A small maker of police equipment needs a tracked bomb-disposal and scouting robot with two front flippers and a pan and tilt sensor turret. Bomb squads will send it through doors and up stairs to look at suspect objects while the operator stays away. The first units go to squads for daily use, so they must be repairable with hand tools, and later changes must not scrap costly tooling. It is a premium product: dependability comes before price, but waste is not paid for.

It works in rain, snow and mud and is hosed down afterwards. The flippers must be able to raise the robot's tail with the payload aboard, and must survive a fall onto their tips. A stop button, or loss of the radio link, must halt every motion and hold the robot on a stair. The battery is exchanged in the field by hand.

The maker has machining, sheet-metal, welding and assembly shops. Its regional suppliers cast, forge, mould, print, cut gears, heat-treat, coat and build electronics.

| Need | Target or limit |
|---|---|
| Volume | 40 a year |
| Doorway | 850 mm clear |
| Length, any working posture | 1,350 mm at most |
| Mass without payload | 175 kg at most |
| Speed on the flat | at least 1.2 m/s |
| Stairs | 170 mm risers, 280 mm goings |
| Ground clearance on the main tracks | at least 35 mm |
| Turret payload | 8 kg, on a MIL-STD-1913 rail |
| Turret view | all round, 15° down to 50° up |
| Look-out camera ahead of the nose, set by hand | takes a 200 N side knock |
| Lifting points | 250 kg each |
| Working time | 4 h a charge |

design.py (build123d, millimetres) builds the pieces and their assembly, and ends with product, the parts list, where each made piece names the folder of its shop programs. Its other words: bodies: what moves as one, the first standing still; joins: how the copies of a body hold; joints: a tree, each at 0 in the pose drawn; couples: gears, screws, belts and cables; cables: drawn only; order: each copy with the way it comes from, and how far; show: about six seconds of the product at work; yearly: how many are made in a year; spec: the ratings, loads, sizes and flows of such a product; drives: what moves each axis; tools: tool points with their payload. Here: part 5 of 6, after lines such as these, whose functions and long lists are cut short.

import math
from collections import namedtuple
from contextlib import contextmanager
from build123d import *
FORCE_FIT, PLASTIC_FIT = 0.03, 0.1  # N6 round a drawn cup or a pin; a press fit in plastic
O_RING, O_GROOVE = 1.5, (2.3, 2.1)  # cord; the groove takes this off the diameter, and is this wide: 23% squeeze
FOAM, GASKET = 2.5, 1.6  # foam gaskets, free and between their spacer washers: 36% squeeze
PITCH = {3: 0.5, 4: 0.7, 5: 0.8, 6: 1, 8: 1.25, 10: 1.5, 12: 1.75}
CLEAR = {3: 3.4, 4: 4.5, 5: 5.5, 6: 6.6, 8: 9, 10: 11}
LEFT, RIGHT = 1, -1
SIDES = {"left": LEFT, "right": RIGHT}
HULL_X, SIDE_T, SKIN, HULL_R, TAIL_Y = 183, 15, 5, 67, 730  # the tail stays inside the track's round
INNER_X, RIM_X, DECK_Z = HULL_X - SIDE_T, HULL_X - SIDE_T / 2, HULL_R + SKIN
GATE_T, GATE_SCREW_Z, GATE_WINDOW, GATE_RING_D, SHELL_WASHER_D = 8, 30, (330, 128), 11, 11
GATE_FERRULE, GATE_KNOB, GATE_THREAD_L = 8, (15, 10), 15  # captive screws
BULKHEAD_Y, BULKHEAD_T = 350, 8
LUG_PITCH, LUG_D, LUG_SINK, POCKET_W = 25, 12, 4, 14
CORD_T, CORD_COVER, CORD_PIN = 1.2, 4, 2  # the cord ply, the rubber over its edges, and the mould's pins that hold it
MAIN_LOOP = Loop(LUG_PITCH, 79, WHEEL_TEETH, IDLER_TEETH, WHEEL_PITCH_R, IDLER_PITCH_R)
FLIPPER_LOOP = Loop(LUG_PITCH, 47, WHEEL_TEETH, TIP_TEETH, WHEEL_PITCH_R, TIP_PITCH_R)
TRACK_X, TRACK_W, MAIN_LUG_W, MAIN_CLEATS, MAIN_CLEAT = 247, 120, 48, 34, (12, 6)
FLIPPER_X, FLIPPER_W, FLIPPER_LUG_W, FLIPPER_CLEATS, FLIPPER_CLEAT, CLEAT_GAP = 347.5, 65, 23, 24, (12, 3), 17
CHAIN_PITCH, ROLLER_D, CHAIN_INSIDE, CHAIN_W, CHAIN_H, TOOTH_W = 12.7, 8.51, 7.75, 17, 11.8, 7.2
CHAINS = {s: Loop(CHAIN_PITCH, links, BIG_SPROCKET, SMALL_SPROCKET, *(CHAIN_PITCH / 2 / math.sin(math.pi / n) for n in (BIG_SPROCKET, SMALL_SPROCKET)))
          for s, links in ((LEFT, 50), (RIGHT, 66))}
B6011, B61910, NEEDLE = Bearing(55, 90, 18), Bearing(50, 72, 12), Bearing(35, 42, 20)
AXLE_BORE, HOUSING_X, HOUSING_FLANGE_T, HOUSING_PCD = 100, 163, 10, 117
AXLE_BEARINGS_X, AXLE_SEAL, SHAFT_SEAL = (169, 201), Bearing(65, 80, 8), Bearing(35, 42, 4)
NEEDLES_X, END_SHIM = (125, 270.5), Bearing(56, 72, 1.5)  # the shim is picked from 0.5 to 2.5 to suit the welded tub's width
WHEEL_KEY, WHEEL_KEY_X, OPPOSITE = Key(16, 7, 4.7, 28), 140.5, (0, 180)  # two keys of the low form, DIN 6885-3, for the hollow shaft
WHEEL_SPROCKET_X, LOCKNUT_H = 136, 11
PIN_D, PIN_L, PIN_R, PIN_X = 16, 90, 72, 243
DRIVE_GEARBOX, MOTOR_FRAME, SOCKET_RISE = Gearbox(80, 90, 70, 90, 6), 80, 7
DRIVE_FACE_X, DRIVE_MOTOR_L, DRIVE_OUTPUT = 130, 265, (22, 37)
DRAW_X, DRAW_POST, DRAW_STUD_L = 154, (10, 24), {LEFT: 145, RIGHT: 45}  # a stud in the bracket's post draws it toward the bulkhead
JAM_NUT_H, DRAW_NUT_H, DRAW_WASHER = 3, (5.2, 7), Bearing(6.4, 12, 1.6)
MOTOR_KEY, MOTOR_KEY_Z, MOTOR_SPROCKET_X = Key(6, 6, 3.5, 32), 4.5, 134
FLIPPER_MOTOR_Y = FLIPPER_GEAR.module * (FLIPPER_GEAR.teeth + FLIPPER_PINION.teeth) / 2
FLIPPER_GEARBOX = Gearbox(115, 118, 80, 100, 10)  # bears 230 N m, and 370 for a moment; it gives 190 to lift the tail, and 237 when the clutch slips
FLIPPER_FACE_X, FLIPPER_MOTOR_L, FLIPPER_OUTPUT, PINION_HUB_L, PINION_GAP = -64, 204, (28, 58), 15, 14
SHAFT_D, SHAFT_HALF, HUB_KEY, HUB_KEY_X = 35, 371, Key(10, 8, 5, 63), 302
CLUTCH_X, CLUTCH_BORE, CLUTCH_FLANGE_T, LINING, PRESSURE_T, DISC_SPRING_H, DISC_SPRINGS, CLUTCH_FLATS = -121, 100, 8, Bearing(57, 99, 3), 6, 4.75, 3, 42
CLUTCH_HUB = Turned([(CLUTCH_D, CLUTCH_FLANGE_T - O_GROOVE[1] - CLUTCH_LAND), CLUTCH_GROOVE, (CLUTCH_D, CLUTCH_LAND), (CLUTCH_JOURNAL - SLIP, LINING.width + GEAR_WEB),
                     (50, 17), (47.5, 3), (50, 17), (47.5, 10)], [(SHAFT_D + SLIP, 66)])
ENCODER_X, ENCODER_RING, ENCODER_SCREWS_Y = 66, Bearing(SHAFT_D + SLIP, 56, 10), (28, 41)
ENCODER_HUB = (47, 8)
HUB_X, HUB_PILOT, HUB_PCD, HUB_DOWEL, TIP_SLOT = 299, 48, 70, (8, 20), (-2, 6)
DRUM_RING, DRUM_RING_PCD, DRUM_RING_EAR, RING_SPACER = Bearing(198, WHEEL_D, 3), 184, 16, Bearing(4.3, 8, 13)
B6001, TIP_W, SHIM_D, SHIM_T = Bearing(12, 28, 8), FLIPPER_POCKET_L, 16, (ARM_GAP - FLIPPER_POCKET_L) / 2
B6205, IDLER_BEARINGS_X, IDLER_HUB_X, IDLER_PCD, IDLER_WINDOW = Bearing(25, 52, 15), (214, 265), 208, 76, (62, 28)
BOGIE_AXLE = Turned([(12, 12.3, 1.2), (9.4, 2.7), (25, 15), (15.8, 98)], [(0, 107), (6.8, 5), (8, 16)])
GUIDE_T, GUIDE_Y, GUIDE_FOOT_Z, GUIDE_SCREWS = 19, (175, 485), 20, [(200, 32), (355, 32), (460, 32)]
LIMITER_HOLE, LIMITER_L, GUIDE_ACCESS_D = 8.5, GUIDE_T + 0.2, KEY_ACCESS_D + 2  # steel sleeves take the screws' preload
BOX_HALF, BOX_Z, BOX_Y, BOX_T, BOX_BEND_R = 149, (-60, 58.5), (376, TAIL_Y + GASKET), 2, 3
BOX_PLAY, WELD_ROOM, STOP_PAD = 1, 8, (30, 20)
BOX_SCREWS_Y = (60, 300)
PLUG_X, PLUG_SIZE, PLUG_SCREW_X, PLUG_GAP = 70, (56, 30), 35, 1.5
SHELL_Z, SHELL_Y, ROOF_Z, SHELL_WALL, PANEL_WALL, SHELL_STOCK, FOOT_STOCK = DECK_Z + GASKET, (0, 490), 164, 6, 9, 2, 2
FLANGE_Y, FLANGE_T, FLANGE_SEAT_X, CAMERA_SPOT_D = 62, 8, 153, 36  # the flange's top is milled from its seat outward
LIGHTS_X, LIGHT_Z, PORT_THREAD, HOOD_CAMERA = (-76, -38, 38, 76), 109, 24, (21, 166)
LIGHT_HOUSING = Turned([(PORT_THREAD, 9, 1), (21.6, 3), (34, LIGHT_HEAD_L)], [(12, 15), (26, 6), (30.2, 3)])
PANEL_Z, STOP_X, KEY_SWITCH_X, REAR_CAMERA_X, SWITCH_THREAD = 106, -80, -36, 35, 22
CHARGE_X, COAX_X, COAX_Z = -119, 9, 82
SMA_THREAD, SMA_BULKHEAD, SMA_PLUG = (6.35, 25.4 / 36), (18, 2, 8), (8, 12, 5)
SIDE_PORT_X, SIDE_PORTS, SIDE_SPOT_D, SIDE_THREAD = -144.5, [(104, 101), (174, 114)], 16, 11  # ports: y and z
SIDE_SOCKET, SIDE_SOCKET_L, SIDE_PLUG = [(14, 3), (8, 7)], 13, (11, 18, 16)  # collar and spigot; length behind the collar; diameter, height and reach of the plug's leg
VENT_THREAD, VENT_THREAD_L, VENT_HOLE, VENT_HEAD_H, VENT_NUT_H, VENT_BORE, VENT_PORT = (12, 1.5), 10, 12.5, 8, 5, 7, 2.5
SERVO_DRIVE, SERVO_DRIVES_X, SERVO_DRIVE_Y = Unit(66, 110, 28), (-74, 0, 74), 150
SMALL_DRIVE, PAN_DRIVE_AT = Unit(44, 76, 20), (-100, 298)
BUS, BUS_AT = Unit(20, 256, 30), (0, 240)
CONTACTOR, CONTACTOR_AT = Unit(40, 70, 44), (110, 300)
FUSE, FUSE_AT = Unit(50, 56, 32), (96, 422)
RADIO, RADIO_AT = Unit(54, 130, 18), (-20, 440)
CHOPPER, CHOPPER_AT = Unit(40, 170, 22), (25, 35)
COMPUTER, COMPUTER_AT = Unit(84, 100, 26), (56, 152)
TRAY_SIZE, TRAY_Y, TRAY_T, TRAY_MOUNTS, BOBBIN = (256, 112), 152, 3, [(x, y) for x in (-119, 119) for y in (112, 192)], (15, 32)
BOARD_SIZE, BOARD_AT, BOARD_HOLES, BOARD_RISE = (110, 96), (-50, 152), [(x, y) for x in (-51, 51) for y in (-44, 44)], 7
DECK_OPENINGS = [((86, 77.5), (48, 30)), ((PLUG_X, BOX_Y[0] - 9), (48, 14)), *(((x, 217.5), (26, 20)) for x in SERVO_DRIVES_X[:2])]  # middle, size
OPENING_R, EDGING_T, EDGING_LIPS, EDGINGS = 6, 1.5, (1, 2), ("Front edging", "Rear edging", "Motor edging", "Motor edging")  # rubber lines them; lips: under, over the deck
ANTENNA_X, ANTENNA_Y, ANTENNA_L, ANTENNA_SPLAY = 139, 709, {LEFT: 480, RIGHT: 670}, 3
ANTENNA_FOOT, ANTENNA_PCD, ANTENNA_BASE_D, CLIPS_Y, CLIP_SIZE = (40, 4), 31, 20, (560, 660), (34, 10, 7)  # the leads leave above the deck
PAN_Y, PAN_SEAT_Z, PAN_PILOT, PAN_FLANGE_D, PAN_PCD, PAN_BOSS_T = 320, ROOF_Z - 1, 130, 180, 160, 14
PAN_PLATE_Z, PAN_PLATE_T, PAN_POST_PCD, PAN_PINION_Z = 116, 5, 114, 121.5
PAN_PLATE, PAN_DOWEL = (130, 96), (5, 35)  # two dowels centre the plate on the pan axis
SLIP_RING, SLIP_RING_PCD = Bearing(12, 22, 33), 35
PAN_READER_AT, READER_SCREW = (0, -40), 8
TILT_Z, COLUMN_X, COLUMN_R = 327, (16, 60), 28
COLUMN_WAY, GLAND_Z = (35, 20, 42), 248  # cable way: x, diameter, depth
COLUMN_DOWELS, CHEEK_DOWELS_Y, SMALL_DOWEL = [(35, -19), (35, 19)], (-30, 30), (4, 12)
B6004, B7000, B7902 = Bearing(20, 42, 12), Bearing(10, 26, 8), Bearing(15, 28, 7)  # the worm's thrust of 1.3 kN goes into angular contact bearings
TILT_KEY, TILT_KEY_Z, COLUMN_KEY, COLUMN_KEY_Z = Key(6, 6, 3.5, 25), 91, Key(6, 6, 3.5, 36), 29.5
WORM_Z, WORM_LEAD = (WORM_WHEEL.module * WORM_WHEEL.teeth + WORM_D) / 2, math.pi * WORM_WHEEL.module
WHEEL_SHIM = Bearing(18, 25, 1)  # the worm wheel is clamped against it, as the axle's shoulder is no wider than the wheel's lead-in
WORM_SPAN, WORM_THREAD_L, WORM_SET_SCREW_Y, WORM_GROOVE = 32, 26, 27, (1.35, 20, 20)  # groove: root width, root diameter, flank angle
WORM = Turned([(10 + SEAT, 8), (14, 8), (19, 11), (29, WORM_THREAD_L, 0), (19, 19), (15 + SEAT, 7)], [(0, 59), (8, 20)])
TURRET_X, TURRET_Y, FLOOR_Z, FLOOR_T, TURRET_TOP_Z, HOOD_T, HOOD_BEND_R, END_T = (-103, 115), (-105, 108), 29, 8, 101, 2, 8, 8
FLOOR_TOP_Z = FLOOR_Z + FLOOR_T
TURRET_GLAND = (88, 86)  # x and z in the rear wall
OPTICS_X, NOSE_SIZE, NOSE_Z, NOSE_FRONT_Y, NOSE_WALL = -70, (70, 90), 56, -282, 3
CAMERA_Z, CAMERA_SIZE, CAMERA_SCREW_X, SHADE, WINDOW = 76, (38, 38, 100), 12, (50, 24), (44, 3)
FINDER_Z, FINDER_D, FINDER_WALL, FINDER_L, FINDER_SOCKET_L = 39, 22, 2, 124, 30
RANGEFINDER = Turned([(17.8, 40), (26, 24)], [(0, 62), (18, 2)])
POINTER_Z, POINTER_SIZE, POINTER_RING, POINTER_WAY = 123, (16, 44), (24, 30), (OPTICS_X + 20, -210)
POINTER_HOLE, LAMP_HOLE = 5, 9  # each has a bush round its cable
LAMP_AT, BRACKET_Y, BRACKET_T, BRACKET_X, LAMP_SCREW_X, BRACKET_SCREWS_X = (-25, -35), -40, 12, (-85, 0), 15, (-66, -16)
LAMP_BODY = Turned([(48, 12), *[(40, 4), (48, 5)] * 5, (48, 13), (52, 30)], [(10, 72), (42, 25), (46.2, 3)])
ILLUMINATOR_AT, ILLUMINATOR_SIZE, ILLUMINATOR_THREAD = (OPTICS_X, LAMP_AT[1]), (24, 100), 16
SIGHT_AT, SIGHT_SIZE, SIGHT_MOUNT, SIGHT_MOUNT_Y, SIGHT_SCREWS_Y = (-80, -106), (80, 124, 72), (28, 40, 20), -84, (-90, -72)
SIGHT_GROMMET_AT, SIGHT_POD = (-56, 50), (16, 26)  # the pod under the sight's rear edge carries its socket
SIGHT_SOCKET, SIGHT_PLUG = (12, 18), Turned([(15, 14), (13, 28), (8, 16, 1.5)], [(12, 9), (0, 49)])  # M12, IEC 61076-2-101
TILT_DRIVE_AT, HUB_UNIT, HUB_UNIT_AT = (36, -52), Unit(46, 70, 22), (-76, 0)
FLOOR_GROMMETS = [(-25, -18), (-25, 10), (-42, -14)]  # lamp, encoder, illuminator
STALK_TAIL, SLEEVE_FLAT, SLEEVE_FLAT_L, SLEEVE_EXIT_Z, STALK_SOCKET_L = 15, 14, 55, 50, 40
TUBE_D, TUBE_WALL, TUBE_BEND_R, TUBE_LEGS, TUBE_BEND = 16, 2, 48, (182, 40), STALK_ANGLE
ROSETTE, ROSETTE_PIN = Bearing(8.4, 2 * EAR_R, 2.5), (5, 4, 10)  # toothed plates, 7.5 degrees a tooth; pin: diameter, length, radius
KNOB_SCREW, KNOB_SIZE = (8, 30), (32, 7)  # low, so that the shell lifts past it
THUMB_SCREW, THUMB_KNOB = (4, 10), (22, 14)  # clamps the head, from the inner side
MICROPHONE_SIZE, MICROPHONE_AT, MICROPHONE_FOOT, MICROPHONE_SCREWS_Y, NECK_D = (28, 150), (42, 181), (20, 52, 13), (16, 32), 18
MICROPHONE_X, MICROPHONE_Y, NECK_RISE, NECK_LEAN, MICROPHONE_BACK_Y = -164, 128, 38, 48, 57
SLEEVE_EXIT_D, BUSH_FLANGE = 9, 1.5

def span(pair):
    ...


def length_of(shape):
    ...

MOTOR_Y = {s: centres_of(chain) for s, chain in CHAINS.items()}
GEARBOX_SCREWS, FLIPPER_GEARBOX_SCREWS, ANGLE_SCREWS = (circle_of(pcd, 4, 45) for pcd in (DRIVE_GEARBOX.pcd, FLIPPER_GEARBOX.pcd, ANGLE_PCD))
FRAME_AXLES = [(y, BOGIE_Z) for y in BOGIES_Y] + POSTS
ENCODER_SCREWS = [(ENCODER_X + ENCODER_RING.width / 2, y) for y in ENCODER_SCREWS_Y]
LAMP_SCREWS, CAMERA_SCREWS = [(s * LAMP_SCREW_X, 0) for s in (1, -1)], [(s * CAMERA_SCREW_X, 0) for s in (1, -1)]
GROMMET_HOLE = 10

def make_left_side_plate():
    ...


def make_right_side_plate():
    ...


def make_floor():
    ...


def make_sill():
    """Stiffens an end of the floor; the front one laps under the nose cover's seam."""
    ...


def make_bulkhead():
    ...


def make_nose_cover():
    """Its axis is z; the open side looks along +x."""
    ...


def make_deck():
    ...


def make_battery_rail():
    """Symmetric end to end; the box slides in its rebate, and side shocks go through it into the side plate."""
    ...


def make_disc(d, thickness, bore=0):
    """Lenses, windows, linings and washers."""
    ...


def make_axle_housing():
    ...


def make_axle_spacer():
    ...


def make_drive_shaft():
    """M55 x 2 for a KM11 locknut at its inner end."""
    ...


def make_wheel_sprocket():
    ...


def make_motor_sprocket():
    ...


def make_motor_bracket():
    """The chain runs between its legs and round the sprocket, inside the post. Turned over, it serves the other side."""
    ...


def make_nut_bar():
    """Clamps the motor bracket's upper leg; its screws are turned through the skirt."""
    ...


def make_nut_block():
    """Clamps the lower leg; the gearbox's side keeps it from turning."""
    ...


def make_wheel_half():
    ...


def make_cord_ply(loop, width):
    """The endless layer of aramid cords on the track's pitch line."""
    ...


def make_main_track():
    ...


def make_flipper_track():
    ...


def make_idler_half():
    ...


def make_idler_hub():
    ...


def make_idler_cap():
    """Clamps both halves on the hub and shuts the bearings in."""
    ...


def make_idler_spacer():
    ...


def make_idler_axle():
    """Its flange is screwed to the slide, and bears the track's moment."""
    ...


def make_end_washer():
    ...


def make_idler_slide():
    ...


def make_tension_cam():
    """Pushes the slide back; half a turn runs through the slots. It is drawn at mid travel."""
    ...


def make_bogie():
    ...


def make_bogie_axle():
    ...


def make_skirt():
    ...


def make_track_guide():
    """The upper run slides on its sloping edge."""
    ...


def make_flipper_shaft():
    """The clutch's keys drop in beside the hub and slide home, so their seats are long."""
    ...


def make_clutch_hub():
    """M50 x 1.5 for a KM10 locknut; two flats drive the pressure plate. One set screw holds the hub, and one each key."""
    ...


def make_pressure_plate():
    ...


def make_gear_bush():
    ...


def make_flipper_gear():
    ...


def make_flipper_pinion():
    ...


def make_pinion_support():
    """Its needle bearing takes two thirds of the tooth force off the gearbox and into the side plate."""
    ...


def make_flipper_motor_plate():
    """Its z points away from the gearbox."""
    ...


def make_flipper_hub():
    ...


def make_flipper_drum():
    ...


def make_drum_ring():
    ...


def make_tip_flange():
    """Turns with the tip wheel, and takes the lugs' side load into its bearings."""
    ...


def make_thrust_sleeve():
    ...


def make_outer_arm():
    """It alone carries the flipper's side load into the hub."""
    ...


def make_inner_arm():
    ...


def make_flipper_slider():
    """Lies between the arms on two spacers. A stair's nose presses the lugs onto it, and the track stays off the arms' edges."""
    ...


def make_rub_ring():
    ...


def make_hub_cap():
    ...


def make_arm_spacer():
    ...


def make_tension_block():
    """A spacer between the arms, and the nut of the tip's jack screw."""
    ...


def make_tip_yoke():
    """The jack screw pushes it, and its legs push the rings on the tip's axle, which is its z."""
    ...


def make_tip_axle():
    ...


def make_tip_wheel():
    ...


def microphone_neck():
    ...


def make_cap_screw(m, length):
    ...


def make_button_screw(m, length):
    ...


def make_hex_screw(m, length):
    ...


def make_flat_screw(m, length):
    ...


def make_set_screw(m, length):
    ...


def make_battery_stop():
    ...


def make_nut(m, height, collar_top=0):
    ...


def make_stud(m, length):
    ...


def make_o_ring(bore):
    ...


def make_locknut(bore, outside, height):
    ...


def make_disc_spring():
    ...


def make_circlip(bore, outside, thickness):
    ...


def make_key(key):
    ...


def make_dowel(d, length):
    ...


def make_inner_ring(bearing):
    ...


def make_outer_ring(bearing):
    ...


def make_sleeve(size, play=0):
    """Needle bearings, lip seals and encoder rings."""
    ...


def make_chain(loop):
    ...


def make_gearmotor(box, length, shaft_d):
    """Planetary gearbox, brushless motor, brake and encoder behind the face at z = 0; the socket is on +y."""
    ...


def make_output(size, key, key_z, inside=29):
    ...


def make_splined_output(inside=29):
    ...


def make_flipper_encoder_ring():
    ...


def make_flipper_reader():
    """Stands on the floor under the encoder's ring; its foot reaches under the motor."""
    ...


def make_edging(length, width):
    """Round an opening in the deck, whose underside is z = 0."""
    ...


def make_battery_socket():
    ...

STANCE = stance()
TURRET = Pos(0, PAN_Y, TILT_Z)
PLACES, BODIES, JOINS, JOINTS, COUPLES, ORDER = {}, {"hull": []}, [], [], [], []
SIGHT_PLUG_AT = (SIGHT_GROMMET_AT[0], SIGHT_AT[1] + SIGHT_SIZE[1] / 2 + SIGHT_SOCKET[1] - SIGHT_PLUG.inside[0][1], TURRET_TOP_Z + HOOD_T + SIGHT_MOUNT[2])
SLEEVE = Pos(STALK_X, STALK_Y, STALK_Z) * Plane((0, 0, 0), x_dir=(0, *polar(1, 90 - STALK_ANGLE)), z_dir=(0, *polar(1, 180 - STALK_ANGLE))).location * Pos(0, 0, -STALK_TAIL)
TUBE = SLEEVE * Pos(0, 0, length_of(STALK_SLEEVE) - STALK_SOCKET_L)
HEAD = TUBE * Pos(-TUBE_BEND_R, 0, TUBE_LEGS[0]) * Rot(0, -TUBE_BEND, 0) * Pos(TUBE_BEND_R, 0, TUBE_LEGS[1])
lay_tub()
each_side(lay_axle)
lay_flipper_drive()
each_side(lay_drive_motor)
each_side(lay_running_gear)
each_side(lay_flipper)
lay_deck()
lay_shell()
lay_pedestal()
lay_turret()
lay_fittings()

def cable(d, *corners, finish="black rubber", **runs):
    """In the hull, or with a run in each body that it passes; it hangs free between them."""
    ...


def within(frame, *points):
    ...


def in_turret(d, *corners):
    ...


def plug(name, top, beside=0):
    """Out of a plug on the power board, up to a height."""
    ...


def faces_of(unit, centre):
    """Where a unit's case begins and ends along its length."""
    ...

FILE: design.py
def hull_cables():
    (drive_front, drive_rear), (small_front, small_rear) = faces_of(SERVO_DRIVE, SERVO_DRIVE_Y), faces_of(SMALL_DRIVE, PAN_DRIVE_AT[1])
    (pc_front, pc_rear), (relay_front, relay_rear), fuse_front = faces_of(COMPUTER, COMPUTER_AT[1]), faces_of(CONTACTOR, CONTACTOR_AT[1]), faces_of(FUSE, FUSE_AT[1])[0]
    bus_front, bus_rear, radio_front = BUS_AT[1] - BUS.width / 2, BUS_AT[1] + BUS.width / 2, RADIO_AT[1] - RADIO.width / 2
    socket_y, socket_top, switch_y, red = DECK_OPENINGS[1][0][1], PLUG_SIZE[1] / 2, SHELL_Y[1] - 40, "red rubber"
    motor_socket_x, flipper_socket_x = DRIVE_MOTOR_L - DRIVE_FACE_X - 22, FLIPPER_MOTOR_L + FLIPPER_FACE_X - 22

    # battery to drives
    yield cable(8, (82, socket_y, socket_top), (82, socket_y, 93), (82, fuse_front, 93), finish=red)
    yield cable(8, (110, fuse_front, 90), (110, relay_rear, 90), finish=red)
    yield cable(8, (105, relay_front, 90), (105, bus_rear, 90), finish=red)
    yield cable(8, (55, socket_y, socket_top), (55, socket_y, 93), (55, bus_rear, 93))
    for x in SERVO_DRIVES_X:
        yield cable(5, (x + 16, bus_front, 88), (x + 16, drive_rear, 88), finish=red)
        yield cable(5, (x - 16, bus_front, 88), (x - 16, drive_rear, 88))
    yield cable(4, (-112, bus_rear, 84), (-112, small_front, 84))
    for x, finish in ((-37, "black rubber"), (37, red)):
        yield cable(4, (x, bus_front, 78), (x, CHOPPER_AT[1] + CHOPPER.width / 2, 78), finish=finish)
    yield cable(4, (-22, bus_rear, 82), (-22, 275, 82), (-62, 275, 82), (-62, 350, 82), (0, 350, 88), (0, PAN_Y + SLIP_RING.outside / 2, 88))

    # drives to motors, brakes and encoders
    right_x, left_x, flipper_x = SERVO_DRIVES_X
    for d, beside in ((8, 4), (4, -5)):
        y, way_y = MOTOR_Y[LEFT] + beside, DECK_OPENINGS[2][0][1] + beside
        yield cable(d, (-motor_socket_x, y, 45), (-90, y, 45), (-50, way_y, 45), (left_x - beside, way_y, 45), (left_x - beside, way_y, 95), (left_x - beside, drive_rear, 95))
        lane, y = right_x + beside, MOTOR_Y[RIGHT] - beside
        yield cable(d, (motor_socket_x, y, 45), (lane, y, 45), (lane, way_y, 45), (lane, way_y, 95), (lane, drive_rear, 95))
        lane, y = flipper_x + 8 + beside, FLIPPER_MOTOR_Y - 2 - beside
        yield cable(d, (flipper_socket_x, y, 45), (lane, y, 45), (lane, y, 95), (lane, drive_front, 95))
    yield cable(3, (ENCODER_SCREWS[0][0] + 7, 31, -35), (100, 31, -35), (100, 31, 55), (100, 68, 55), (100, 68, 84), (100, drive_front, 84))
    yield cable(5, (-116, small_rear, 86), (-116, 345, 86), (-116, 345, 131), (-116, 290, 131), (-80, 290, 131), (-80, 380, 131), (-116, 380, 131), (-116, 380, PAN_PLATE_Z - 3))
    yield cable(2, (0, PAN_Y + PAN_READER_AT[1] - 3.5, 123.5), (0, 264, 123.5), (-10, 256, 108), (-126, 256, 108), (-126, 274, 108), (-82, 274, 108), (-82, 274, DECK_Z + SMALL_DRIVE.height))

    # charging
    charge_y = SHELL_Y[1] - 26
    yield cable(3, (CHARGE_X + 4, charge_y, PANEL_Z), (CHARGE_X + 4, 440, PANEL_Z), (CHARGE_X + 4, 412, 126), (FUSE_AT[0] - 10, 412, 126), (FUSE_AT[0] - 10, 412, DECK_Z + FUSE.height), finish=red)
    yield cable(3, (CHARGE_X - 4, charge_y, PANEL_Z), (CHARGE_X - 4, 425, PANEL_Z), (-128, 405, 140), (-128, 215, 140), (-112, 215, 122), (-112, BUS_AT[1], 122), (-112, BUS_AT[1], DECK_Z + BUS.height))

    # power board
    yield cable(2.5, (FUSE_AT[0] - FUSE.width / 2, 425, 98), (50, 425, 98), (50, 408, 98), (-60, 408, 98), (-60, 428, 98), (KEY_SWITCH_X + 4, 428, PANEL_Z), (KEY_SWITCH_X + 4, switch_y, PANEL_Z), finish=red)
    yield cable(2.5, *plug("supply", 136, -2), (-76, 436, 136), (KEY_SWITCH_X - 4, 436, 136), (KEY_SWITCH_X - 4, 436, PANEL_Z), (KEY_SWITCH_X - 4, switch_y, PANEL_Z), finish=red)
    yield cable(2.5, *plug("supply", 132, 2), (-70, BUS_AT[1], 132), (-70, BUS_AT[1], DECK_Z + BUS.height))
    yield cable(4, *plug("stop", 142), (-89, 390, 142), (-108, 410, 142), (-108, 435, 142), (STOP_X, 435, PANEL_Z), (STOP_X, switch_y, PANEL_Z))
    yield cable(3, *plug("coil", 140), (-18, 218, 140), (CONTACTOR_AT[0], 262, 140), (*CONTACTOR_AT, 140), (*CONTACTOR_AT, DECK_Z + CONTACTOR.height))
    yield cable(3, *plug("turret", 132), (-54, 248, 132), (-54, 270, 100), (-54, 350, 100), (-32, 350, 100), (-32, PAN_Y, 100), (-SLIP_RING.outside / 2, PAN_Y, 100))
    yield cable(3, *plug("radio", 132), (-36, 240, 132), (25, 262, 100), (25, 300, 84), (25, radio_front, 84))
    yield cable(3, *plug("computer", 128), (COMPUTER_AT[0] - COMPUTER.width / 2, BOARD_AT[1], 128))
    for k, x in enumerate(LIGHTS_X, 1):
        start, top = plug(f"light {k}", 138)
        yield cable(2.5, start, top, (top[0], 96 - 4 * k, 138), (math.copysign(50, -x), 66, 100 + 6 * k), (math.copysign(50, -x), 44, 100 + 6 * k), (x, 44, 100 + 6 * k), (x, 22, LIGHT_Z), (x, SHELL_Y[0] - 3, LIGHT_Z))

    # CAN from the computer and STO from the power board, each from drive to drive
    yield cable(2.5, (66, pc_front, 116), (66, 86, 116), (66, 86, 94), (66, drive_front, 94))
    start, top = plug("torque off", 132)
    yield cable(2.5, start, top, (top[0], 86, 132), (top[0], 86, 90), (top[0], drive_front, 90))
    for y, x in ((SERVO_DRIVE_Y, -103.5), (SERVO_DRIVE_Y - 20, -96.5)):
        for a, b in zip(SERVO_DRIVES_X, SERVO_DRIVES_X[1:]):
            yield cable(2.5, (a + SERVO_DRIVE.width / 2, y, 86), (b - SERVO_DRIVE.width / 2, y, 86))
        yield cable(2.5, (x, drive_rear, 94), (x, 218, 94), (x, 218, 112), (x, 284, 112), (x, 284, DECK_Z + SMALL_DRIVE.height))
    yield cable(2.5, (PAN_DRIVE_AT[0] + SMALL_DRIVE.width / 2, 300, 77), (14, 300, 77), (14, 284, 77), (-45, 284, 77), (-45, PAN_Y, 88), (-SLIP_RING.outside / 2, PAN_Y, 88))

    # computer: Ethernet and video
    yield cable(3, (44, pc_rear, 124), (44, 246, 124), (44, 268, 104), (44, 352, 104), (22, 352, 104), (22, PAN_Y, 104), (SLIP_RING.outside / 2, PAN_Y, 104))
    yield cable(3, (32, pc_rear, 114), (32, 256, 114), (32, 300, 84), (32, radio_front, 84))
    yield cable(3, (72, pc_rear, 125), (72, 370, 125), (95, 370, 125), (95, 395, 140), (REAR_CAMERA_X, 395, 140), (REAR_CAMERA_X, 425, 140), (REAR_CAMERA_X, 445, PANEL_Z), (REAR_CAMERA_X, SHELL_Y[1] - 26, PANEL_Z))
    yield cable(3, (50, pc_front, 126), (50, 100, 126), (34, 100, 148), (34, 160, 148), (0, 160, 156), (0, 80, HOOD_CAMERA[1]), (0, HOOD_CAMERA[0] + 26, HOOD_CAMERA[1]))

    # antennas: a looped pigtail from each end of the radio to its bulkhead, and from there over the deck
    plug_l = SMA_PLUG[0] + SMA_PLUG[1] - SMA_PLUG[2]
    for s, end in zip((RIGHT, LEFT), faces_of(RADIO, RADIO_AT[0])):
        x, low = s * COAX_X, DECK_Z + 2
        yield cable(3, (end, 446, COAX_Z), (end + s * 26, 446, COAX_Z), (end + s * 26, 446, 150), (x, 446, 150), (x, 446, PANEL_Z), (x, SHELL_Y[1] - SMA_BULKHEAD[0] - plug_l, PANEL_Z))
        yield cable(3, (x, SHELL_Y[1] + sum(SMA_BULKHEAD[1:]) + plug_l, PANEL_Z), (x, 526, PANEL_Z), (x, 545, low), (x, ANTENNA_Y, low),
                    (s * 90, ANTENNA_Y, low), (s * 110, ANTENNA_Y, COAX_Z), (s * (ANTENNA_X - ANTENNA_BASE_D / 2), ANTENNA_Y, COAX_Z))

    # stalk camera and microphone
    stalk = within(HEAD, (14, 0, 34), (14, 0, 22), (0, 0, 2)) + within(TUBE, (0, 0, TUBE_LEGS[0] + TUBE_BEND_R * math.tan(math.radians(TUBE_BEND / 2))))
    neck = [Vector(MICROPHONE_X, MICROPHONE_Y, SHELL_Z + FLANGE_T) + microphone_neck() @ t for t in (1, 0.8, 0.6, 0.42)]
    leg_x, inner_x = SIDE_PORT_X - SIDE_SOCKET[0][1] - SIDE_PLUG[1] + SIDE_PLUG[0] / 2, SIDE_PORT_X + SIDE_SOCKET_L
    y, z = SIDE_PORTS[0]
    yield cable(3, stalk=stalk + within(SLEEVE, (0, 0, SLEEVE_EXIT_Z), (15, 0, SLEEVE_EXIT_Z)), hull=[(leg_x, 62, 112), (leg_x, 78, z), (leg_x, y - SIDE_PLUG[2], z)])
    yield cable(3, (inner_x, y, z), (-121, y, z), (-121, 58, z), (-90, 58, 108), (-70, 80, 114), (32, 80, 114), (32, pc_front, 114))
    y, z = SIDE_PORTS[1]
    yield cable(2.5, (MICROPHONE_X, MICROPHONE_BACK_Y, MICROPHONE_AT[1]), *neck, (MICROPHONE_X, MICROPHONE_Y - 2, z), (MICROPHONE_X, 142, z), (leg_x, 154, z), (leg_x, y - SIDE_PLUG[2], z))
    yield cable(2.5, (inner_x, y, z), (-116, y, z), (-116, 92, z), (22, 92, z), (22, pc_front, z))


def turret_cables():
    hub_top, hub_side, (hub_front, hub_rear) = FLOOR_TOP_Z + HUB_UNIT.height, HUB_UNIT_AT[0] + HUB_UNIT.width / 2, faces_of(HUB_UNIT, HUB_UNIT_AT[1])
    drive_rear, (gland_x, gland_z), (lamp_way, encoder_way, infrared_way) = faces_of(SMALL_DRIVE, TILT_DRIVE_AT[1])[1], TURRET_GLAND, FLOOR_GROMMETS
    finder_back = NOSE_FRONT_Y + FINDER_SOCKET_L - FINDER_L + RANGEFINDER.outside[0][1]
    yield cable(6, pan=[(0, PAN_Y, 150), (0, PAN_Y, 176), (COLUMN_WAY[0], PAN_Y, 203), (COLUMN_WAY[0], PAN_Y, GLAND_Z), (COLUMN_WAY[0], PAN_Y + COLUMN_R + 30, GLAND_Z)],
                tilt=within(TURRET, (104, TURRET_Y[1] + 45, -40), (gland_x, TURRET_Y[1] + 45, gland_z), (gland_x, 75, gland_z), (-70, 15, gland_z), (-70, 15, hub_top)))
    yield in_turret(4, (hub_side, -4, 52), (28, -4, 52), (28, drive_rear, 52))
    yield in_turret(4, (48, drive_rear, 50), (48, 28, 50), (-33, 28, WORM_Z), (-33, 47, WORM_Z))
    yield in_turret(3, (-10, encoder_way[1], 11.5), (*encoder_way, 11.5), (*encoder_way, 72), (20, -35, 72), (20, -35, FLOOR_TOP_Z + SMALL_DRIVE.height))
    yield in_turret(3, (LAMP_AT[0], BRACKET_Y - BRACKET_T - LAMP_BODY.inside[0][1], LAMP_AT[1]), (*lamp_way, LAMP_AT[1]), (*lamp_way, 52), (hub_side, lamp_way[1], 52))
    yield in_turret(4, (OPTICS_X, TURRET_Y[0], CAMERA_Z), (OPTICS_X, -12, CAMERA_Z), (OPTICS_X, -12, hub_top))
    yield in_turret(3, (OPTICS_X, finder_back, FINDER_Z), (OPTICS_X, -215, FINDER_Z), (-59, -140, 48), (-59, hub_front, 48))
    yield in_turret(2, (OPTICS_X, NOSE_FRONT_Y - 12 + POINTER_SIZE[1], POINTER_Z), (OPTICS_X, -226, POINTER_Z), (*POINTER_WAY, 116), (*POINTER_WAY, 52), (-55, -140, 52), (-55, hub_front, 52))
    x, y, z = SIGHT_PLUG_AT
    yield in_turret(4, (x, y + length_of(SIGHT_PLUG), z), (*SIGHT_GROMMET_AT, z), (*SIGHT_GROMMET_AT, 50), (x, hub_rear, 50))
    x, z = ILLUMINATOR_AT
    yield in_turret(3, (x, BRACKET_Y + 4, z), (x, infrared_way[1], z), (*infrared_way, -10), (*infrared_way, 48), (hub_side, infrared_way[1], 48))


CABLES = [*hull_cables(), *turret_cables()]

# ---------------------------------------------------------------- materials and catalogue names

ALUMINIUM, SHEET, HIGH_STRENGTH, CAST = "aluminium 6061-T6", "aluminium 5052-H32", "aluminium 7075-T6", "aluminium A356"
CHROME_MOLY, GEAR_STEEL, STAINLESS = "alloy steel 42CrMo4", "case-hardening steel 16MnCr5", "stainless steel 303"
PAINT, ANODISED, PLASTIC, RUBBER, BRIGHT, BLACKENED = "#2b2f2d paint", "#26292a anodised", "#2b2f2d plastic", "black rubber", "aluminium", "blackened steel"
SMOKED = "#1a1c20 plastic"
CLEAR_ANODISED, ZINC_FLAKE = "anodised aluminium", "zinc steel"
MADE = {
    (ALUMINIUM, PAINT): ["Left side plate", "Right side plate", "Bulkhead", "Gate"],
    (SHEET, PAINT): ["Floor", "Sill", "Nose cover", "Deck", "Hood", "Fuse hatch"],
    (CAST, PAINT): ["Shell"],
    (SHEET, BRIGHT): ["Battery box", "Tray"],
    (ALUMINIUM, ANODISED): ["Axle housing", "Wheel half", "Idler half", "Idler hub", "Skirt", "Outer arm", "Inner arm", "Thrust sleeve", "Arm spacer", "Tension block", "Switch guard", "Light housing",
                            "Pan housing", "Pan ring", "Pan spindle", "Pedestal drum", "Column", "Cheek", "Turret floor", "Turret front", "Turret rear", "Finder tube",
                            "Lamp bracket", "Lamp body", "Strut", "Sight mount", "Top rail", "Lifting eye", "Drum ring"],
    (ALUMINIUM, BRIGHT): ["Motor bracket", "Flipper motor plate", "Pan post", "Pan plate", "Front block", "Motor block", "Worm bridge", "Roof beam"],
    (ALUMINIUM, CLEAR_ANODISED): ["Flipper drum", "Rub ring", "Idler cap"],
    (HIGH_STRENGTH, ANODISED): ["Idler slide", "Tension cam", "Tip yoke", "Stalk foot", "Stalk sleeve"],
    (CHROME_MOLY, BLACKENED): ["Clutch hub", "Pressure plate", "Pan gear", "Pan pinion"],
    (CHROME_MOLY, ZINC_FLAKE): ["Drive shaft", "Flipper hub", "Idler axle", "Tilt axle"],
    ("steel C45", BLACKENED): ["Wheel sprocket", "Motor sprocket", "Axle spacer", "Idler spacer", "Pinion support", "End washer", "Nut bar", "Nut block"],
    (GEAR_STEEL, BLACKENED): ["Flipper gear", "Flipper pinion"],
    ("phosphor bronze", "bronze"): ["Gear bush"],
    (CHROME_MOLY, "steel"): ["Flipper shaft"],
    (STAINLESS, "stainless steel"): ["Bogie axle", "Tip axle"],
    ("stainless steel 304", "stainless steel"): ["Hub cap", "Tip flange"],
    ("structural steel S355", PAINT): ["Stalk tube"],
    ("acetal (POM)", "black plastic"): ["Bogie", "Tip wheel"],
    ("HDPE", "black plastic"): ["Track guide", "Flipper slider", "Battery rail", "Pack key"],
    ("PA12", PLASTIC): ["Gear cover", "Turret nose", "Camera head", "Microphone housing"],
    ("rubber NR", RUBBER): ["Main track", "Flipper track"],
    ("foam", RUBBER): ["Shell gasket", "Gate gasket"],  # closed-cell EPDM sponge
    ("acrylic", "clear"): ["Lens", "Lamp glass"],
    ("acrylic", SMOKED): ["Window", "Head window"],
    ("FR4", "green plastic"): ["Power board"],
    ("FR4", "white plastic"): ["Light board"],
}


def thread(male, d, pitch, start, end):
    return {"male": male, "d": d, "pitch": pitch, "from": list(start), "to": list(end)}


def tapped_holes(m, points, z0, z1):
    return [thread(False, m, PITCH[m], (x, y, z0), (x, y, z1)) for x, y in points]


def unit_of(name, grams, finish="black plastic", **more):
    return {"bought": name, "grams": grams, "finish": finish, **more}


def steel_part(name, **more):
    return {"bought": name, "material": "steel C45", "finish": "steel", **more}


def rubber_part(name):
    return {"bought": name, "material": "rubber NBR", "finish": RUBBER}


def panel_thread(d, pitch):
    return [thread(True, d, pitch, (0, 0, 0), (0, 0, -12))]


DRIVE_MOTOR = "geared servo motor 48 V 750 W 3000 rpm, 12:1, with 4 N m brake and encoder"
FLIPPER_MOTOR = "geared flat servo motor 48 V 400 W 3000 rpm, size 115 planetary 200:1 for 230 N m, 370 N m peak, with brake, encoder and splined output"
PAN_MOTOR = "right-angle geared servo motor 48 V 100 W 3000 rpm, 100:1, with brake and encoder"
TILT_MOTOR = "right-angle geared servo motor 48 V 100 W 3000 rpm, 10:1, with encoder"
SLIP_RING_NAME, TILT_ENCODER_NAME = "capsule slip ring 12 x 5 A with Ethernet", "hollow-shaft absolute encoder 20 mm, 5 V"
# Every ball bearing is the sealed 2RS kind, and every screw is class 10.9 in black zinc flake
CATALOGUE_BEARINGS = {6205: "BEARING 6205", 6001: "BEARING 6001", 6004: "BEARING 6004",
                      7000: "angular contact ball bearing 7000AC-2RS 10x26x8", 7902: "angular contact ball bearing 7902AC-2RS 15x28x7",
                      6011: "ball bearing 6011-2RS 55x90x18", 61910: "ball bearing 61910-2RS 50x72x12", "RB8016": "crossed roller bearing RB8016 80x120x16"}
SCREW_STANDARDS = {"Cap": "ISO4762", "Button": "ISO7380", "Flat": "ISO10642", "Hex": "ISO4017", "Set": "ISO4026", "Tapping": "TAPPING"}
BOUGHT = {
    **{f"{ring} ring {size}": {"bought": name} if name.isupper() else steel_part(name) for size, name in CATALOGUE_BEARINGS.items() for ring in ("Inner", "Outer")},
    **{name: {"bought": f"{SCREW_STANDARDS[name.split()[0]]} {name.split()[-1]}", "finish": BLACKENED} for name in PLACES if name.split()[0] in SCREW_STANDARDS},
    **{name: steel_part(f"parallel key DIN 6885 {name.split()[-1]}") for name in PLACES if name.startswith("Key ") and name[-1].isdigit()},
    **{f"Circlip {d}": steel_part(f"circlip DIN {standard} {d}", material="spring steel", flexible=True) for d, standard in ((90, 472), (72, 472), (50, 471))},
    "Worm": steel_part("hardened and ground worm shaft, module 2, one start, pitch diameter 25, with finished ends", material=GEAR_STEEL,
                       threads=[thread(False, 4, PITCH[4], *((-d / 2, 0, B7000.width + WORM_SPAN + WORM_SET_SCREW_Y) for d in (WORM.outside[4][0], WORM.inside[1][0])))]),
    "Worm wheel": {"bought": "throated worm wheel for that worm, module 2, 45 teeth, 60 N m", "material": "phosphor bronze", "finish": "bronze"},  # greased for life
    "Clutch lining": {"bought": f"sintered friction lining {LINING.outside}x{LINING.bore}x{LINING.width}, dry friction 0.35", "material": "sintered bronze", "finish": "bronze"},
    **{f"{kind} cord ply": {"bought": f"endless aramid cord ply {loop.count * LUG_PITCH} x {width - 2 * CORD_COVER}, rubberised, 400 N per mm", "material": "fabric", "finish": RUBBER}
       for kind, loop, width in (("Main", MAIN_LOOP, TRACK_W), ("Flipper", FLIPPER_LOOP, FLIPPER_W))},
    **{f"{place} rosette": steel_part(f"pair of serrated locking plates {ROSETTE.outside} mm, 48 teeth, with drive pins", material="stainless steel 304") for place in ("Foot", "Stalk")},
    **{f"{hand.title()} draw stud": {"bought": f"ROD M6x{DRAW_STUD_L[s]}"} for hand, s in SIDES.items()},
    "Jam nut": {"bought": "ISO4035 M6"},
    "Draw washer": {"bought": "ISO7089 M6"},
    "Draw nut": {"bought": "ISO7040 M6"},
    "Vent": unit_of("membrane vent plug M12x1.5 with O-ring, IP68, 4 l/min at 7 kPa", 3, threads=[thread(True, *VENT_THREAD, (0, 0, 0), (0, 0, -VENT_THREAD_L))]),
    "Vent nut": unit_of("polyamide lock nut M12x1.5", 1, threads=[thread(False, *VENT_THREAD, (0, 0, 0), (0, 0, VENT_NUT_H))]),
    "Coax bulkhead": unit_of("sealed SMA bulkhead adapter, jack to jack, 50 ohm", 6, "brass",
                             threads=[thread(True, *SMA_THREAD, (0, 0, z0), (0, 0, z1)) for z0, z1 in ((0, -SMA_BULKHEAD[0]), (SMA_BULKHEAD[1], sum(SMA_BULKHEAD[1:])))]),
    "Coax plug": unit_of("SMA crimp plug for a 3 mm lead, 50 ohm", 3, "brass", threads=[thread(False, *SMA_THREAD, (0, 0, 0), (0, 0, SMA_PLUG[2]))]),
    "Side socket": unit_of("sealed M8 panel connector, 4 poles, with leads", 8, "chrome",
                           threads=[*panel_thread(SIDE_THREAD, 1), thread(True, SIDE_SOCKET[1][0], 1, (0, 0, SIDE_SOCKET[0][1]), (0, 0, SIDE_SOCKET[0][1] + SIDE_SOCKET[1][1]))]),
    "Side plug": unit_of("angled M8 cable connector, 4 poles, with coupling nut", 6, threads=[thread(False, SIDE_SOCKET[1][0], 1, (0, 0, 0), (0, 0, SIDE_SOCKET[1][1]))]),
    "Gate screw": steel_part("captive panel screw M6, spring-ejected, press-in", material="stainless steel 304",
                             threads=[thread(True, 6, PITCH[6], (0, 0, -GATE_T - GASKET), (0, 0, -GATE_T - GASKET - GATE_THREAD_L))]),
    "Cable clip": unit_of("twin cable saddle for 3 mm leads", 3),
    "Drive pin": steel_part(f"hardened dowel pin ISO 8734 {PIN_D}x{PIN_L}", material="stainless steel 420"),
    "Hub dowel": {"bought": "ISO2338 {}x{}".format(*HUB_DOWEL)},
    "Clinch nut": {"bought": "CLINCH M4"},
    "Axle O ring": {"bought": f"ORING {AXLE_BORE - 2 * O_RING:g}x{O_RING}"},
    "Clutch O ring": {"bought": f"ORING {CLUTCH_BORE - 2 * O_RING:g}x{O_RING}"},
    "Pan O ring": {"bought": f"ORING {PAN_PILOT - 2 * O_RING:g}x{O_RING}"},
    "Pan dowel": {"bought": "ISO2338 {}x{}".format(*PAN_DOWEL)},
    "Small dowel": {"bought": "ISO2338 {}x{}".format(*SMALL_DOWEL)},
    "Standoff": {"bought": "STANDOFF M3x10"},
    "Insert M4": {"bought": "INSERT M4x6"},
    "Gland": {"bought": "GLAND M16", "finish": "black plastic"},
    "Locknut KM11": steel_part("locknut KM11 M55x2, self-locking", threads=[thread(False, 55, 2, (0, 0, 0), (0, 0, 11))]),
    "Locknut KM10": steel_part("locknut KM10 M50x1.5, self-locking", threads=[thread(False, 50, 1.5, (0, 0, 0), (0, 0, 11))]),
    "Disc spring": steel_part("disc spring 86 x 51 x 4, 6.2 high when free", material="spring steel"),  # drawn as the locknut presses it, to 19.7 kN
    "Needle bearing": steel_part("needle bearing HK3520 35x42x20", grams=44),
    "Sealed needle bearing": steel_part("needle bearing HK3520-2RS 35x42x20", grams=41),

    "Shim 12": steel_part(f"spacer ring 12x{SHIM_D}x{SHIM_T}"),
    "Shim 56": steel_part("shim ring DIN 988 {}x{}x{}".format(*END_SHIM)),
    "Shell washer": steel_part("washer ISO 7092 6.4x11x1.6"),
    "Gate ring": steel_part(f"spacer ring 6.2x{GATE_RING_D}x{GASKET}"),
    "Shim 20": steel_part("shim ring DIN 988 20x26x1"),
    "Shim 18": steel_part("shim ring DIN 988 {}x{}x{}".format(*WHEEL_SHIM)),
    "Wheel washer": steel_part("washer DIN 440 6.6x22x2"),
    "Axle seal": rubber_part("radial shaft seal 65x80x8"),
    "Shaft seal": rubber_part("radial shaft seal G35x42x4"),
    "V ring": rubber_part("V-ring seal VL-110"),
    **{f"{place} grommet": rubber_part(f"sealing grommet {d}x{GROMMET_HOLE}, panel {t}") for place, t, d in (("Floor", FLOOR_T, 3), ("Hood", HOOD_T, 4))},
    **dict.fromkeys(EDGINGS, rubber_part(f"grommet strip for a panel of {SKIN}, cut to length")),
    **{f"{place} bush": rubber_part(f"cable bush for a {hole} hole") for place, hole in (("Light", LIGHT_HOUSING.inside[0][0]), ("Stalk", SLEEVE_EXIT_D), ("Microphone", CLEAR[6]),
                                                                                               ("Pointer", POINTER_HOLE), ("Lamp", LAMP_HOLE))},
    "Limiter": steel_part(f"compression limiter M6 for {GUIDE_T} mm of plastic"),
    "Ring spacer": steel_part(f"spacer sleeve M4, {RING_SPACER.outside}x{RING_SPACER.width}"),
    "Rubber mount": {**rubber_part("rubber mount 15x32, M4 stud and M4 thread"), "threads": [thread(True, 4, 0.7, (0, 0, 0), (0, 0, -SKIN)), *tapped_holes(4, [(0, 0)], BOBBIN[1], BOBBIN[1] - 7)]},
    **{f"{hand.title()} chain": steel_part(f"lube-free roller chain ISO 606 08B-1, {CHAINS[s].count} links", grams=round(0.69 * CHAIN_PITCH * CHAINS[s].count)) for hand, s in SIDES.items()},
    "Drive gearmotor": unit_of(DRIVE_MOTOR, 5650, "dark grey paint", threads=tapped_holes(6, GEARBOX_SCREWS, 0, -12)),
    "Drive output": unit_of(DRIVE_MOTOR, 135, "steel"),
    "Flipper gearmotor": unit_of(FLIPPER_MOTOR, 7950, "dark grey paint", threads=tapped_holes(10, FLIPPER_GEARBOX_SCREWS, 0, -20)),
    "Flipper output": unit_of(FLIPPER_MOTOR, 380, "steel"),
    "Pan gearmotor": unit_of(PAN_MOTOR, 950, "dark grey paint", threads=tapped_holes(3, ANGLE_SCREWS, 0, -8)),
    "Pan output": unit_of(PAN_MOTOR, 45, "steel"),
    "Tilt gearmotor": unit_of(TILT_MOTOR, 800, "dark grey paint", threads=tapped_holes(3, ANGLE_SCREWS, 0, -8)),
    "Tilt output": unit_of(TILT_MOTOR, 20, "steel"),
    "Flipper encoder ring": unit_of("magnetic ring 35x56x10 for an absolute encoder, with a hub", 110, "steel",
                                    threads=[thread(False, 4, PITCH[4], *((-d / 2, 0, ENCODER_RING.width + ENCODER_HUB[1] / 2) for d in (ENCODER_HUB[0], ENCODER_RING.bore)))]),
    "Flipper reader": unit_of("absolute encoder read head 5 V", 35, threads=tapped_holes(4, [(0, y) for y in ENCODER_SCREWS_Y], -HULL_R, 9 - HULL_R)),
    "Pan encoder ring": unit_of("magnetic ring 74x86x4 for an absolute encoder", 35, "steel"),
    "Pan reader": unit_of("flat absolute encoder read head 5 V", 4, threads=tapped_holes(3, [(s * READER_SCREW, 0) for s in (1, -1)], 0, 4.5)),
    "Tilt encoder": unit_of(TILT_ENCODER_NAME, 30),
    "Tilt encoder rotor": unit_of(TILT_ENCODER_NAME, 10, "steel"),
    "Slip ring": unit_of(SLIP_RING_NAME, 35),
    "Slip ring rotor": unit_of(SLIP_RING_NAME, 12),
    "Battery": unit_of("lithium-ion battery pack 48 V 60 Ah with protection board, thermistor and three recessed grips", 25000, "blue plastic",
                       threads=[thread(False, 6, 1, *((s * (BOX_HALF - BOX_T - depth), y, span(BOX_Z) / 2 - BOX_T) for depth in (0, 12))) for s in (1, -1) for y in BOX_SCREWS_Y]),
    "Battery socket": unit_of("floating blind-mate battery connector 120 A", 90),
    "Battery stop": {**rubber_part("rubber buffer {}x{} with an M8 stud".format(*STOP_PAD)), "threads": [thread(True, 8, PITCH[8], (0, 0, 0), (0, 0, -BULKHEAD_T))]},
    "Main fuse": unit_of("fuse holder with a 100 A, a 15 A and a 10 A fuse, 58 V", 110),
    "Brake chopper": unit_of("brake chopper with resistor, 57 V, 1.2 kW for 30 s, with thermal cut-out", 380, BRIGHT),
    "Charge socket": unit_of("sealed charging socket 22 mm with cap, 60 V 15 A", 40, threads=panel_thread(SWITCH_THREAD, 1)),
    "Contactor": unit_of("contactor 48 V 125 A with precharge, coil 12 V 3 W", 180),
    "Bus bar": unit_of("two-pole bus bar 150 A with fused outlets", 330),
    "Servo drive": unit_of("servo drive 48 V 30 A, 60 A peak, CAN, with encoder inputs, brake output and two STO inputs that also cut the brake output", 320, BRIGHT),
    "Small drive": unit_of("servo drive 48 V 5 A, 10 A peak, CAN, with encoder inputs, brake output and two STO inputs that also cut the brake output", 90, BRIGHT),
    "Computer": unit_of("embedded computer 12 V 15 W with inertial sensor, CAN, video inputs, Ethernet switch, a stop input and two switched 12 V outputs", 330, BRIGHT),
    "Radio": unit_of("data and video radio 12 V 8 W", 210, BRIGHT),
    "Turret hub": unit_of("Ethernet and CAN hub with 48 V to 12 V 40 W converter and switched outputs", 110, BRIGHT),
    "Driving camera": unit_of("bulkhead camera M24, 12 V 1 W", 45, threads=panel_thread(PORT_THREAD, 1.5)),
    "Stop button": unit_of("emergency stop mushroom switch 22 mm, latching, two NC contacts, 12 V 3 A", 50, "red plastic", threads=panel_thread(SWITCH_THREAD, 1)),
    "Key switch": unit_of("key switch 22 mm, 48 V 6 A", 55, "chrome", threads=panel_thread(SWITCH_THREAD, 1)),
    **{f"{hand.title()} antenna": unit_of(f"whip antenna {ANTENNA_L[s]} mm on a flanged spring base with side lead, 50 ohm", round(ANTENNA_L[s] / 4)) for hand, s in SIDES.items()},
    "Zoom camera": unit_of("zoom camera block 12 V 4 W", 290, threads=tapped_holes(4, CAMERA_SCREWS, 0, 8)),
    "Rangefinder": unit_of("laser rangefinder module 26 mm, 12 V 1 W", 45, PAINT),
    "Pointer": unit_of("laser pointer module 16 mm, 12 V 0.2 W", 20),
    "Lamp module": unit_of("LED lamp module with reflector 12 V 10 W", 40, "white plastic"),
    "Sight": unit_of("thermal sight 12 V 5 W", 900, PAINT, threads=[
        *tapped_holes(5, [(0, y - SIGHT_AT[1]) for y in SIGHT_SCREWS_Y], 0, 10),
        thread(True, SIGHT_SOCKET[0], 1, *((SIGHT_GROMMET_AT[0] - SIGHT_AT[0], SIGHT_SIZE[1] / 2 + y, 0) for y in (0, SIGHT_SOCKET[1])))]),
    "Sight plug": unit_of("moulded M12 cable connector, 8 poles", 18, threads=[thread(False, SIGHT_SOCKET[0], 1, (0, 0, 0), (0, 0, SIGHT_PLUG.inside[0][1]))]),
    "Illuminator": unit_of("infrared illuminator 24 mm with an M16 tail, 12 V 2 W", 70, PAINT, threads=panel_thread(ILLUMINATOR_THREAD, 1.5)),
    "Stalk camera": unit_of("bullet camera 30 mm, 12 V 1 W", 70),
    "Microphone": unit_of("directional microphone 22 mm, 12 V", 45),
    "Star knob": unit_of("star knob screw M{}x{}".format(*KNOB_SCREW), 20, threads=[thread(True, KNOB_SCREW[0], PITCH[KNOB_SCREW[0]], (0, 0, 0), (0, 0, -KNOB_SCREW[1]))]),
    "Thumb screw": unit_of("thumb screw M{}x{}".format(*THUMB_SCREW), 5, threads=[thread(True, THUMB_SCREW[0], PITCH[THUMB_SCREW[0]], (0, 0, 0), (0, 0, -THUMB_SCREW[1]))]),
}
OWN_THREADS = {
    "Left side plate": tapped_holes(12, FRAME_AXLES, SIDE_T, 0),
    "Right side plate": tapped_holes(12, FRAME_AXLES, 0, SIDE_T),
    "Clutch hub": [thread(True, 50, 1.5, *((0, 0, sum(step[1] for step in CLUTCH_HUB.outside[:k])) for k in (7, 6)))],
    "Bogie axle": [thread(True, 12, PITCH[12], (0, 0, 0), (0, 0, BOGIE_AXLE.outside[0][1]))],
    "Light housing": [thread(True, PORT_THREAD, 1.5, (0, 0, 0), (0, 0, LIGHT_HOUSING.outside[0][1]))],
    "Shell": [thread(False, PORT_THREAD, 1.5, (x, SHELL_Y[0], LIGHT_Z), (x, SHELL_Y[0] + PANEL_WALL, LIGHT_Z)) for x in LIGHTS_X],
}
PIECES = {name: {"folder": name.lower().replace(" ", "_"), "material": material, "finish": finish} for (material, finish), names in MADE.items() for name in names}
for name, threads in OWN_THREADS.items():
    PIECES[name]["threads"] = threads


def copies(piece, shape):
    return [STANCE * place * shape for place in PLACES[piece]]


if __name__ == "__main__":
    assembly = Compound(children=[
        *copies("Floor", make_floor()),  # Floor
        *copies("Left side plate", make_left_side_plate()),  # Left side plate
        *copies("Right side plate", make_right_side_plate()),  # Right side plate
        *copies("Bulkhead", make_bulkhead()),  # Bulkhead
        *copies("Sill", make_sill()),  # Sill
        *copies("Battery socket", make_battery_socket()),  # Battery socket
        *copies("Cap screw M5x12", make_cap_screw(5, 12)),  # Cap screw M5x12
        *copies("Battery stop", make_battery_stop()),  # Battery stop
        *copies("Battery rail", make_battery_rail()),  # Battery rail
        *copies("Flat screw M4x12", make_flat_screw(4, 12)),  # Flat screw M4x12
        *copies("Axle housing", make_axle_housing()),  # Axle housing
        *copies("Axle O ring", make_o_ring(AXLE_BORE - 2 * O_RING)),  # Axle O ring
        *copies("Inner ring 6011", make_inner_ring(B6011)),  # Inner ring 6011
        *copies("Outer ring 6011", make_outer_ring(B6011)),  # Outer ring 6011
        *copies("Axle spacer", make_axle_spacer()),  # Axle spacer
        *copies("Circlip 90", make_circlip(82, 93.5, 3)),  # Circlip 90
        *copies("Axle seal", make_sleeve(AXLE_SEAL)),  # Axle seal
        *copies("Cap screw M8x25", make_cap_screw(8, 25)),  # Cap screw M8x25
        *copies("Drive shaft", make_drive_shaft()),  # Drive shaft
        *copies("Needle bearing", make_sleeve(NEEDLE, 0.04)),  # Needle bearing
        *copies("Shaft seal", make_sleeve(SHAFT_SEAL)),  # Shaft seal
        *copies("Key 16x7x28", make_key(WHEEL_KEY)),  # Key 16x7x28
        *copies("Wheel sprocket", make_wheel_sprocket()),  # Wheel sprocket
        *copies("Locknut KM11", make_locknut(55, 75, LOCKNUT_H)),  # Locknut KM11
        *copies("Clutch hub", make_clutch_hub()),  # Clutch hub
        *copies("Clutch O ring", make_o_ring(CLUTCH_BORE - 2 * O_RING)),  # Clutch O ring
        *copies("Flipper gear", make_flipper_gear()),  # Flipper gear
        *copies("Gear bush", make_gear_bush()),  # Gear bush
        *copies("Clutch lining", make_disc(LINING.outside, LINING.width, LINING.bore)),  # Clutch lining
        *copies("Pressure plate", make_pressure_plate()),  # Pressure plate
        *copies("Disc spring", make_disc_spring()),  # Disc spring
        *copies("Locknut KM10", make_locknut(50, 70, LOCKNUT_H)),  # Locknut KM10
        *copies("Flipper reader", make_flipper_reader()),  # Flipper reader
        *copies("Button screw M4x12", make_button_screw(4, 12)),  # Button screw M4x12
        *copies("Flipper encoder ring", make_flipper_encoder_ring()),  # Flipper encoder ring
        *copies("Flipper shaft", make_flipper_shaft()),  # Flipper shaft
        *copies("Set screw M4x6", make_set_screw(4, 6)),  # Set screw M4x6
        *copies("Set screw M3x4", make_set_screw(3, 4)),  # Set screw M3x4
        *copies("Key 10x8x63", make_key(HUB_KEY)),  # Key 10x8x63
        *copies("Flipper gearmotor", make_gearmotor(FLIPPER_GEARBOX, FLIPPER_MOTOR_L, FLIPPER_OUTPUT[0])),  # Flipper gearmotor
        *copies("Flipper output", make_splined_output()),  # Flipper output
        *copies("Key 6x6x36", make_key(COLUMN_KEY)),  # Key 6x6x36
        *copies("Flipper pinion", make_flipper_pinion()),  # Flipper pinion
        *copies("Set screw M5x8", make_set_screw(5, 8)),  # Set screw M5x8
        *copies("Flipper motor plate", make_flipper_motor_plate()),  # Flipper motor plate
        *copies("Flat screw M6x20", make_flat_screw(6, 20)),  # Flat screw M6x20
        *copies("Pinion support", make_pinion_support()),  # Pinion support
        *copies("Sealed needle bearing", make_sleeve(NEEDLE, 0.04)),  # Sealed needle bearing
        *copies("Cap screw M10x25", make_cap_screw(10, 25)),  # Cap screw M10x25
        *copies("Button screw M6x16", make_button_screw(6, 16)),  # Button screw M6x16
        *copies("Button screw M6x14", make_button_screw(6, 14)),  # Button screw M6x14
        *copies("Drive gearmotor", make_gearmotor(DRIVE_GEARBOX, DRIVE_MOTOR_L, DRIVE_OUTPUT[0])),  # Drive gearmotor
        *copies("Drive output", make_output(DRIVE_OUTPUT, MOTOR_KEY, MOTOR_KEY_Z)),  # Drive output
        *copies("Motor bracket", make_motor_bracket()),  # Motor bracket
        *copies("Key 6x6x32", make_key(MOTOR_KEY)),  # Key 6x6x32
        *copies("Nut bar", make_nut_bar()),  # Nut bar
        *copies("Nut block", make_nut_block()),  # Nut block
        *copies("Cap screw M8x60", make_cap_screw(8, 60)),  # Cap screw M8x60
        *copies("Jam nut", make_nut(6, JAM_NUT_H)),  # Jam nut
        *copies("Left draw stud", make_stud(6, DRAW_STUD_L[LEFT])),  # Left draw stud
        *copies("Right draw stud", make_stud(6, DRAW_STUD_L[RIGHT])),  # Right draw stud
        *copies("Draw washer", make_disc(DRAW_WASHER.outside, DRAW_WASHER.width, DRAW_WASHER.bore)),  # Draw washer
        *copies("Draw nut", make_nut(6, *DRAW_NUT_H)),  # Draw nut
        *copies("Motor sprocket", make_motor_sprocket()),  # Motor sprocket
        *copies("Set screw M5x6", make_set_screw(5, 6)),  # Set screw M5x6
        *copies("Left chain", make_chain(CHAINS[LEFT])),  # Left chain
        *copies("Right chain", make_chain(CHAINS[RIGHT])),  # Right chain
        *copies("Wheel half", make_wheel_half()),  # Wheel half
        *copies("Idler slide", make_idler_slide()),  # Idler slide
        *copies("Idler axle", make_idler_axle()),  # Idler axle
        *copies("Button screw M8x30", make_button_screw(8, 30)),  # Button screw M8x30
        *copies("Tension cam", make_tension_cam()),  # Tension cam
        *copies("Cap screw M8x35", make_cap_screw(8, 35)),  # Cap screw M8x35
        *copies("Idler hub", make_idler_hub()),  # Idler hub
        *copies("Idler half", make_idler_half()),  # Idler half
        *copies("Inner ring 6205", make_inner_ring(B6205)),  # Inner ring 6205
        *copies("Outer ring 6205", make_outer_ring(B6205)),  # Outer ring 6205
        *copies("Idler spacer", make_idler_spacer()),  # Idler spacer
        *copies("End washer", make_end_washer()),  # End washer
        *copies("Button screw M8x20", make_button_screw(8, 20)),  # Button screw M8x20
        *copies("Idler cap", make_idler_cap()),  # Idler cap
        *copies("Cap screw M6x75", make_cap_screw(6, 75)),  # Cap screw M6x75
        *copies("Track guide", make_track_guide()),  # Track guide
        *copies("Limiter", make_disc(LIMITER_HOLE + PLASTIC_FIT, LIMITER_L, CLEAR[6])),  # Limiter
        *copies("Button screw M6x30", make_button_screw(6, 30)),  # Button screw M6x30
        *copies("Bogie axle", make_bogie_axle()),  # Bogie axle
        *copies("Bogie", make_bogie()),  # Bogie
        *copies("Skirt", make_skirt()),  # Skirt
        *copies("Button screw M6x25", make_button_screw(6, 25)),  # Button screw M6x25
        *copies("Main track", make_main_track()),  # Main track
        *copies("Main cord ply", make_cord_ply(MAIN_LOOP, TRACK_W)),  # Main cord ply
        *copies("Shim 56", make_disc(END_SHIM.outside, END_SHIM.width, END_SHIM.bore)),  # Shim 56
        *copies("Flipper hub", make_flipper_hub()),  # Flipper hub
        *copies("Flipper drum", make_flipper_drum()),  # Flipper drum
        *copies("Drive pin", make_dowel(PIN_D, PIN_L)),  # Drive pin
        *copies("Inner ring 61910", make_inner_ring(B61910)),  # Inner ring 61910
        *copies("Outer ring 61910", make_outer_ring(B61910)),  # Outer ring 61910
        *copies("Circlip 72", make_circlip(66, 75, 2.5)),  # Circlip 72
        *copies("Circlip 50", make_circlip(47, 56, 2)),  # Circlip 50
        *copies("Thrust sleeve", make_thrust_sleeve()),  # Thrust sleeve
        *copies("Drum ring", make_drum_ring()),  # Drum ring
        *copies("Ring spacer", make_disc(RING_SPACER.outside, RING_SPACER.width, RING_SPACER.bore)),  # Ring spacer
        *copies("Flat screw M4x25", make_flat_screw(4, 25)),  # Flat screw M4x25
        *copies("Hub dowel", make_dowel(*HUB_DOWEL)),  # Hub dowel
        *copies("Outer arm", make_outer_arm()),  # Outer arm
        *copies("Flat screw M8x20", make_flat_screw(8, 20)),  # Flat screw M8x20
        *copies("Rub ring", make_rub_ring()),  # Rub ring
        *copies("Arm spacer", make_arm_spacer()),  # Arm spacer
        *copies("Flipper slider", make_flipper_slider()),  # Flipper slider
        *copies("Tension block", make_tension_block()),  # Tension block
        *copies("Tip wheel", make_tip_wheel()),  # Tip wheel
        *copies("Inner ring 6001", make_inner_ring(B6001)),  # Inner ring 6001
        *copies("Outer ring 6001", make_outer_ring(B6001)),  # Outer ring 6001
        *copies("Tip axle", make_tip_axle()),  # Tip axle
        *copies("Tip flange", make_tip_flange()),  # Tip flange
        *copies("Flat screw M3x12", make_flat_screw(3, 12)),  # Flat screw M3x12
        *copies("Shim 12", make_disc(SHIM_D, SHIM_T, 12.1)),  # Shim 12
        *copies("Tip yoke", make_tip_yoke()),  # Tip yoke
        *copies("Hex screw M6x35", make_hex_screw(6, 35)),  # Hex screw M6x35
        *copies("Inner arm", make_inner_arm()),  # Inner arm
        *copies("Flipper track", make_flipper_track()),  # Flipper track
        *copies("Flipper cord ply", make_cord_ply(FLIPPER_LOOP, FLIPPER_W)),  # Flipper cord ply
        *copies("Hub cap", make_hub_cap()),  # Hub cap
        *copies("Button screw M10x20", make_button_screw(10, 20)),  # Button screw M10x20
        *copies("Nose cover", make_nose_cover()),  # Nose cover
        *copies("Button screw M5x12", make_button_screw(5, 12)),  # Button screw M5x12
        *copies("Deck", make_deck()),  # Deck
        *copies("Front edging", make_edging(*DECK_OPENINGS[0][1])),  # Front edging
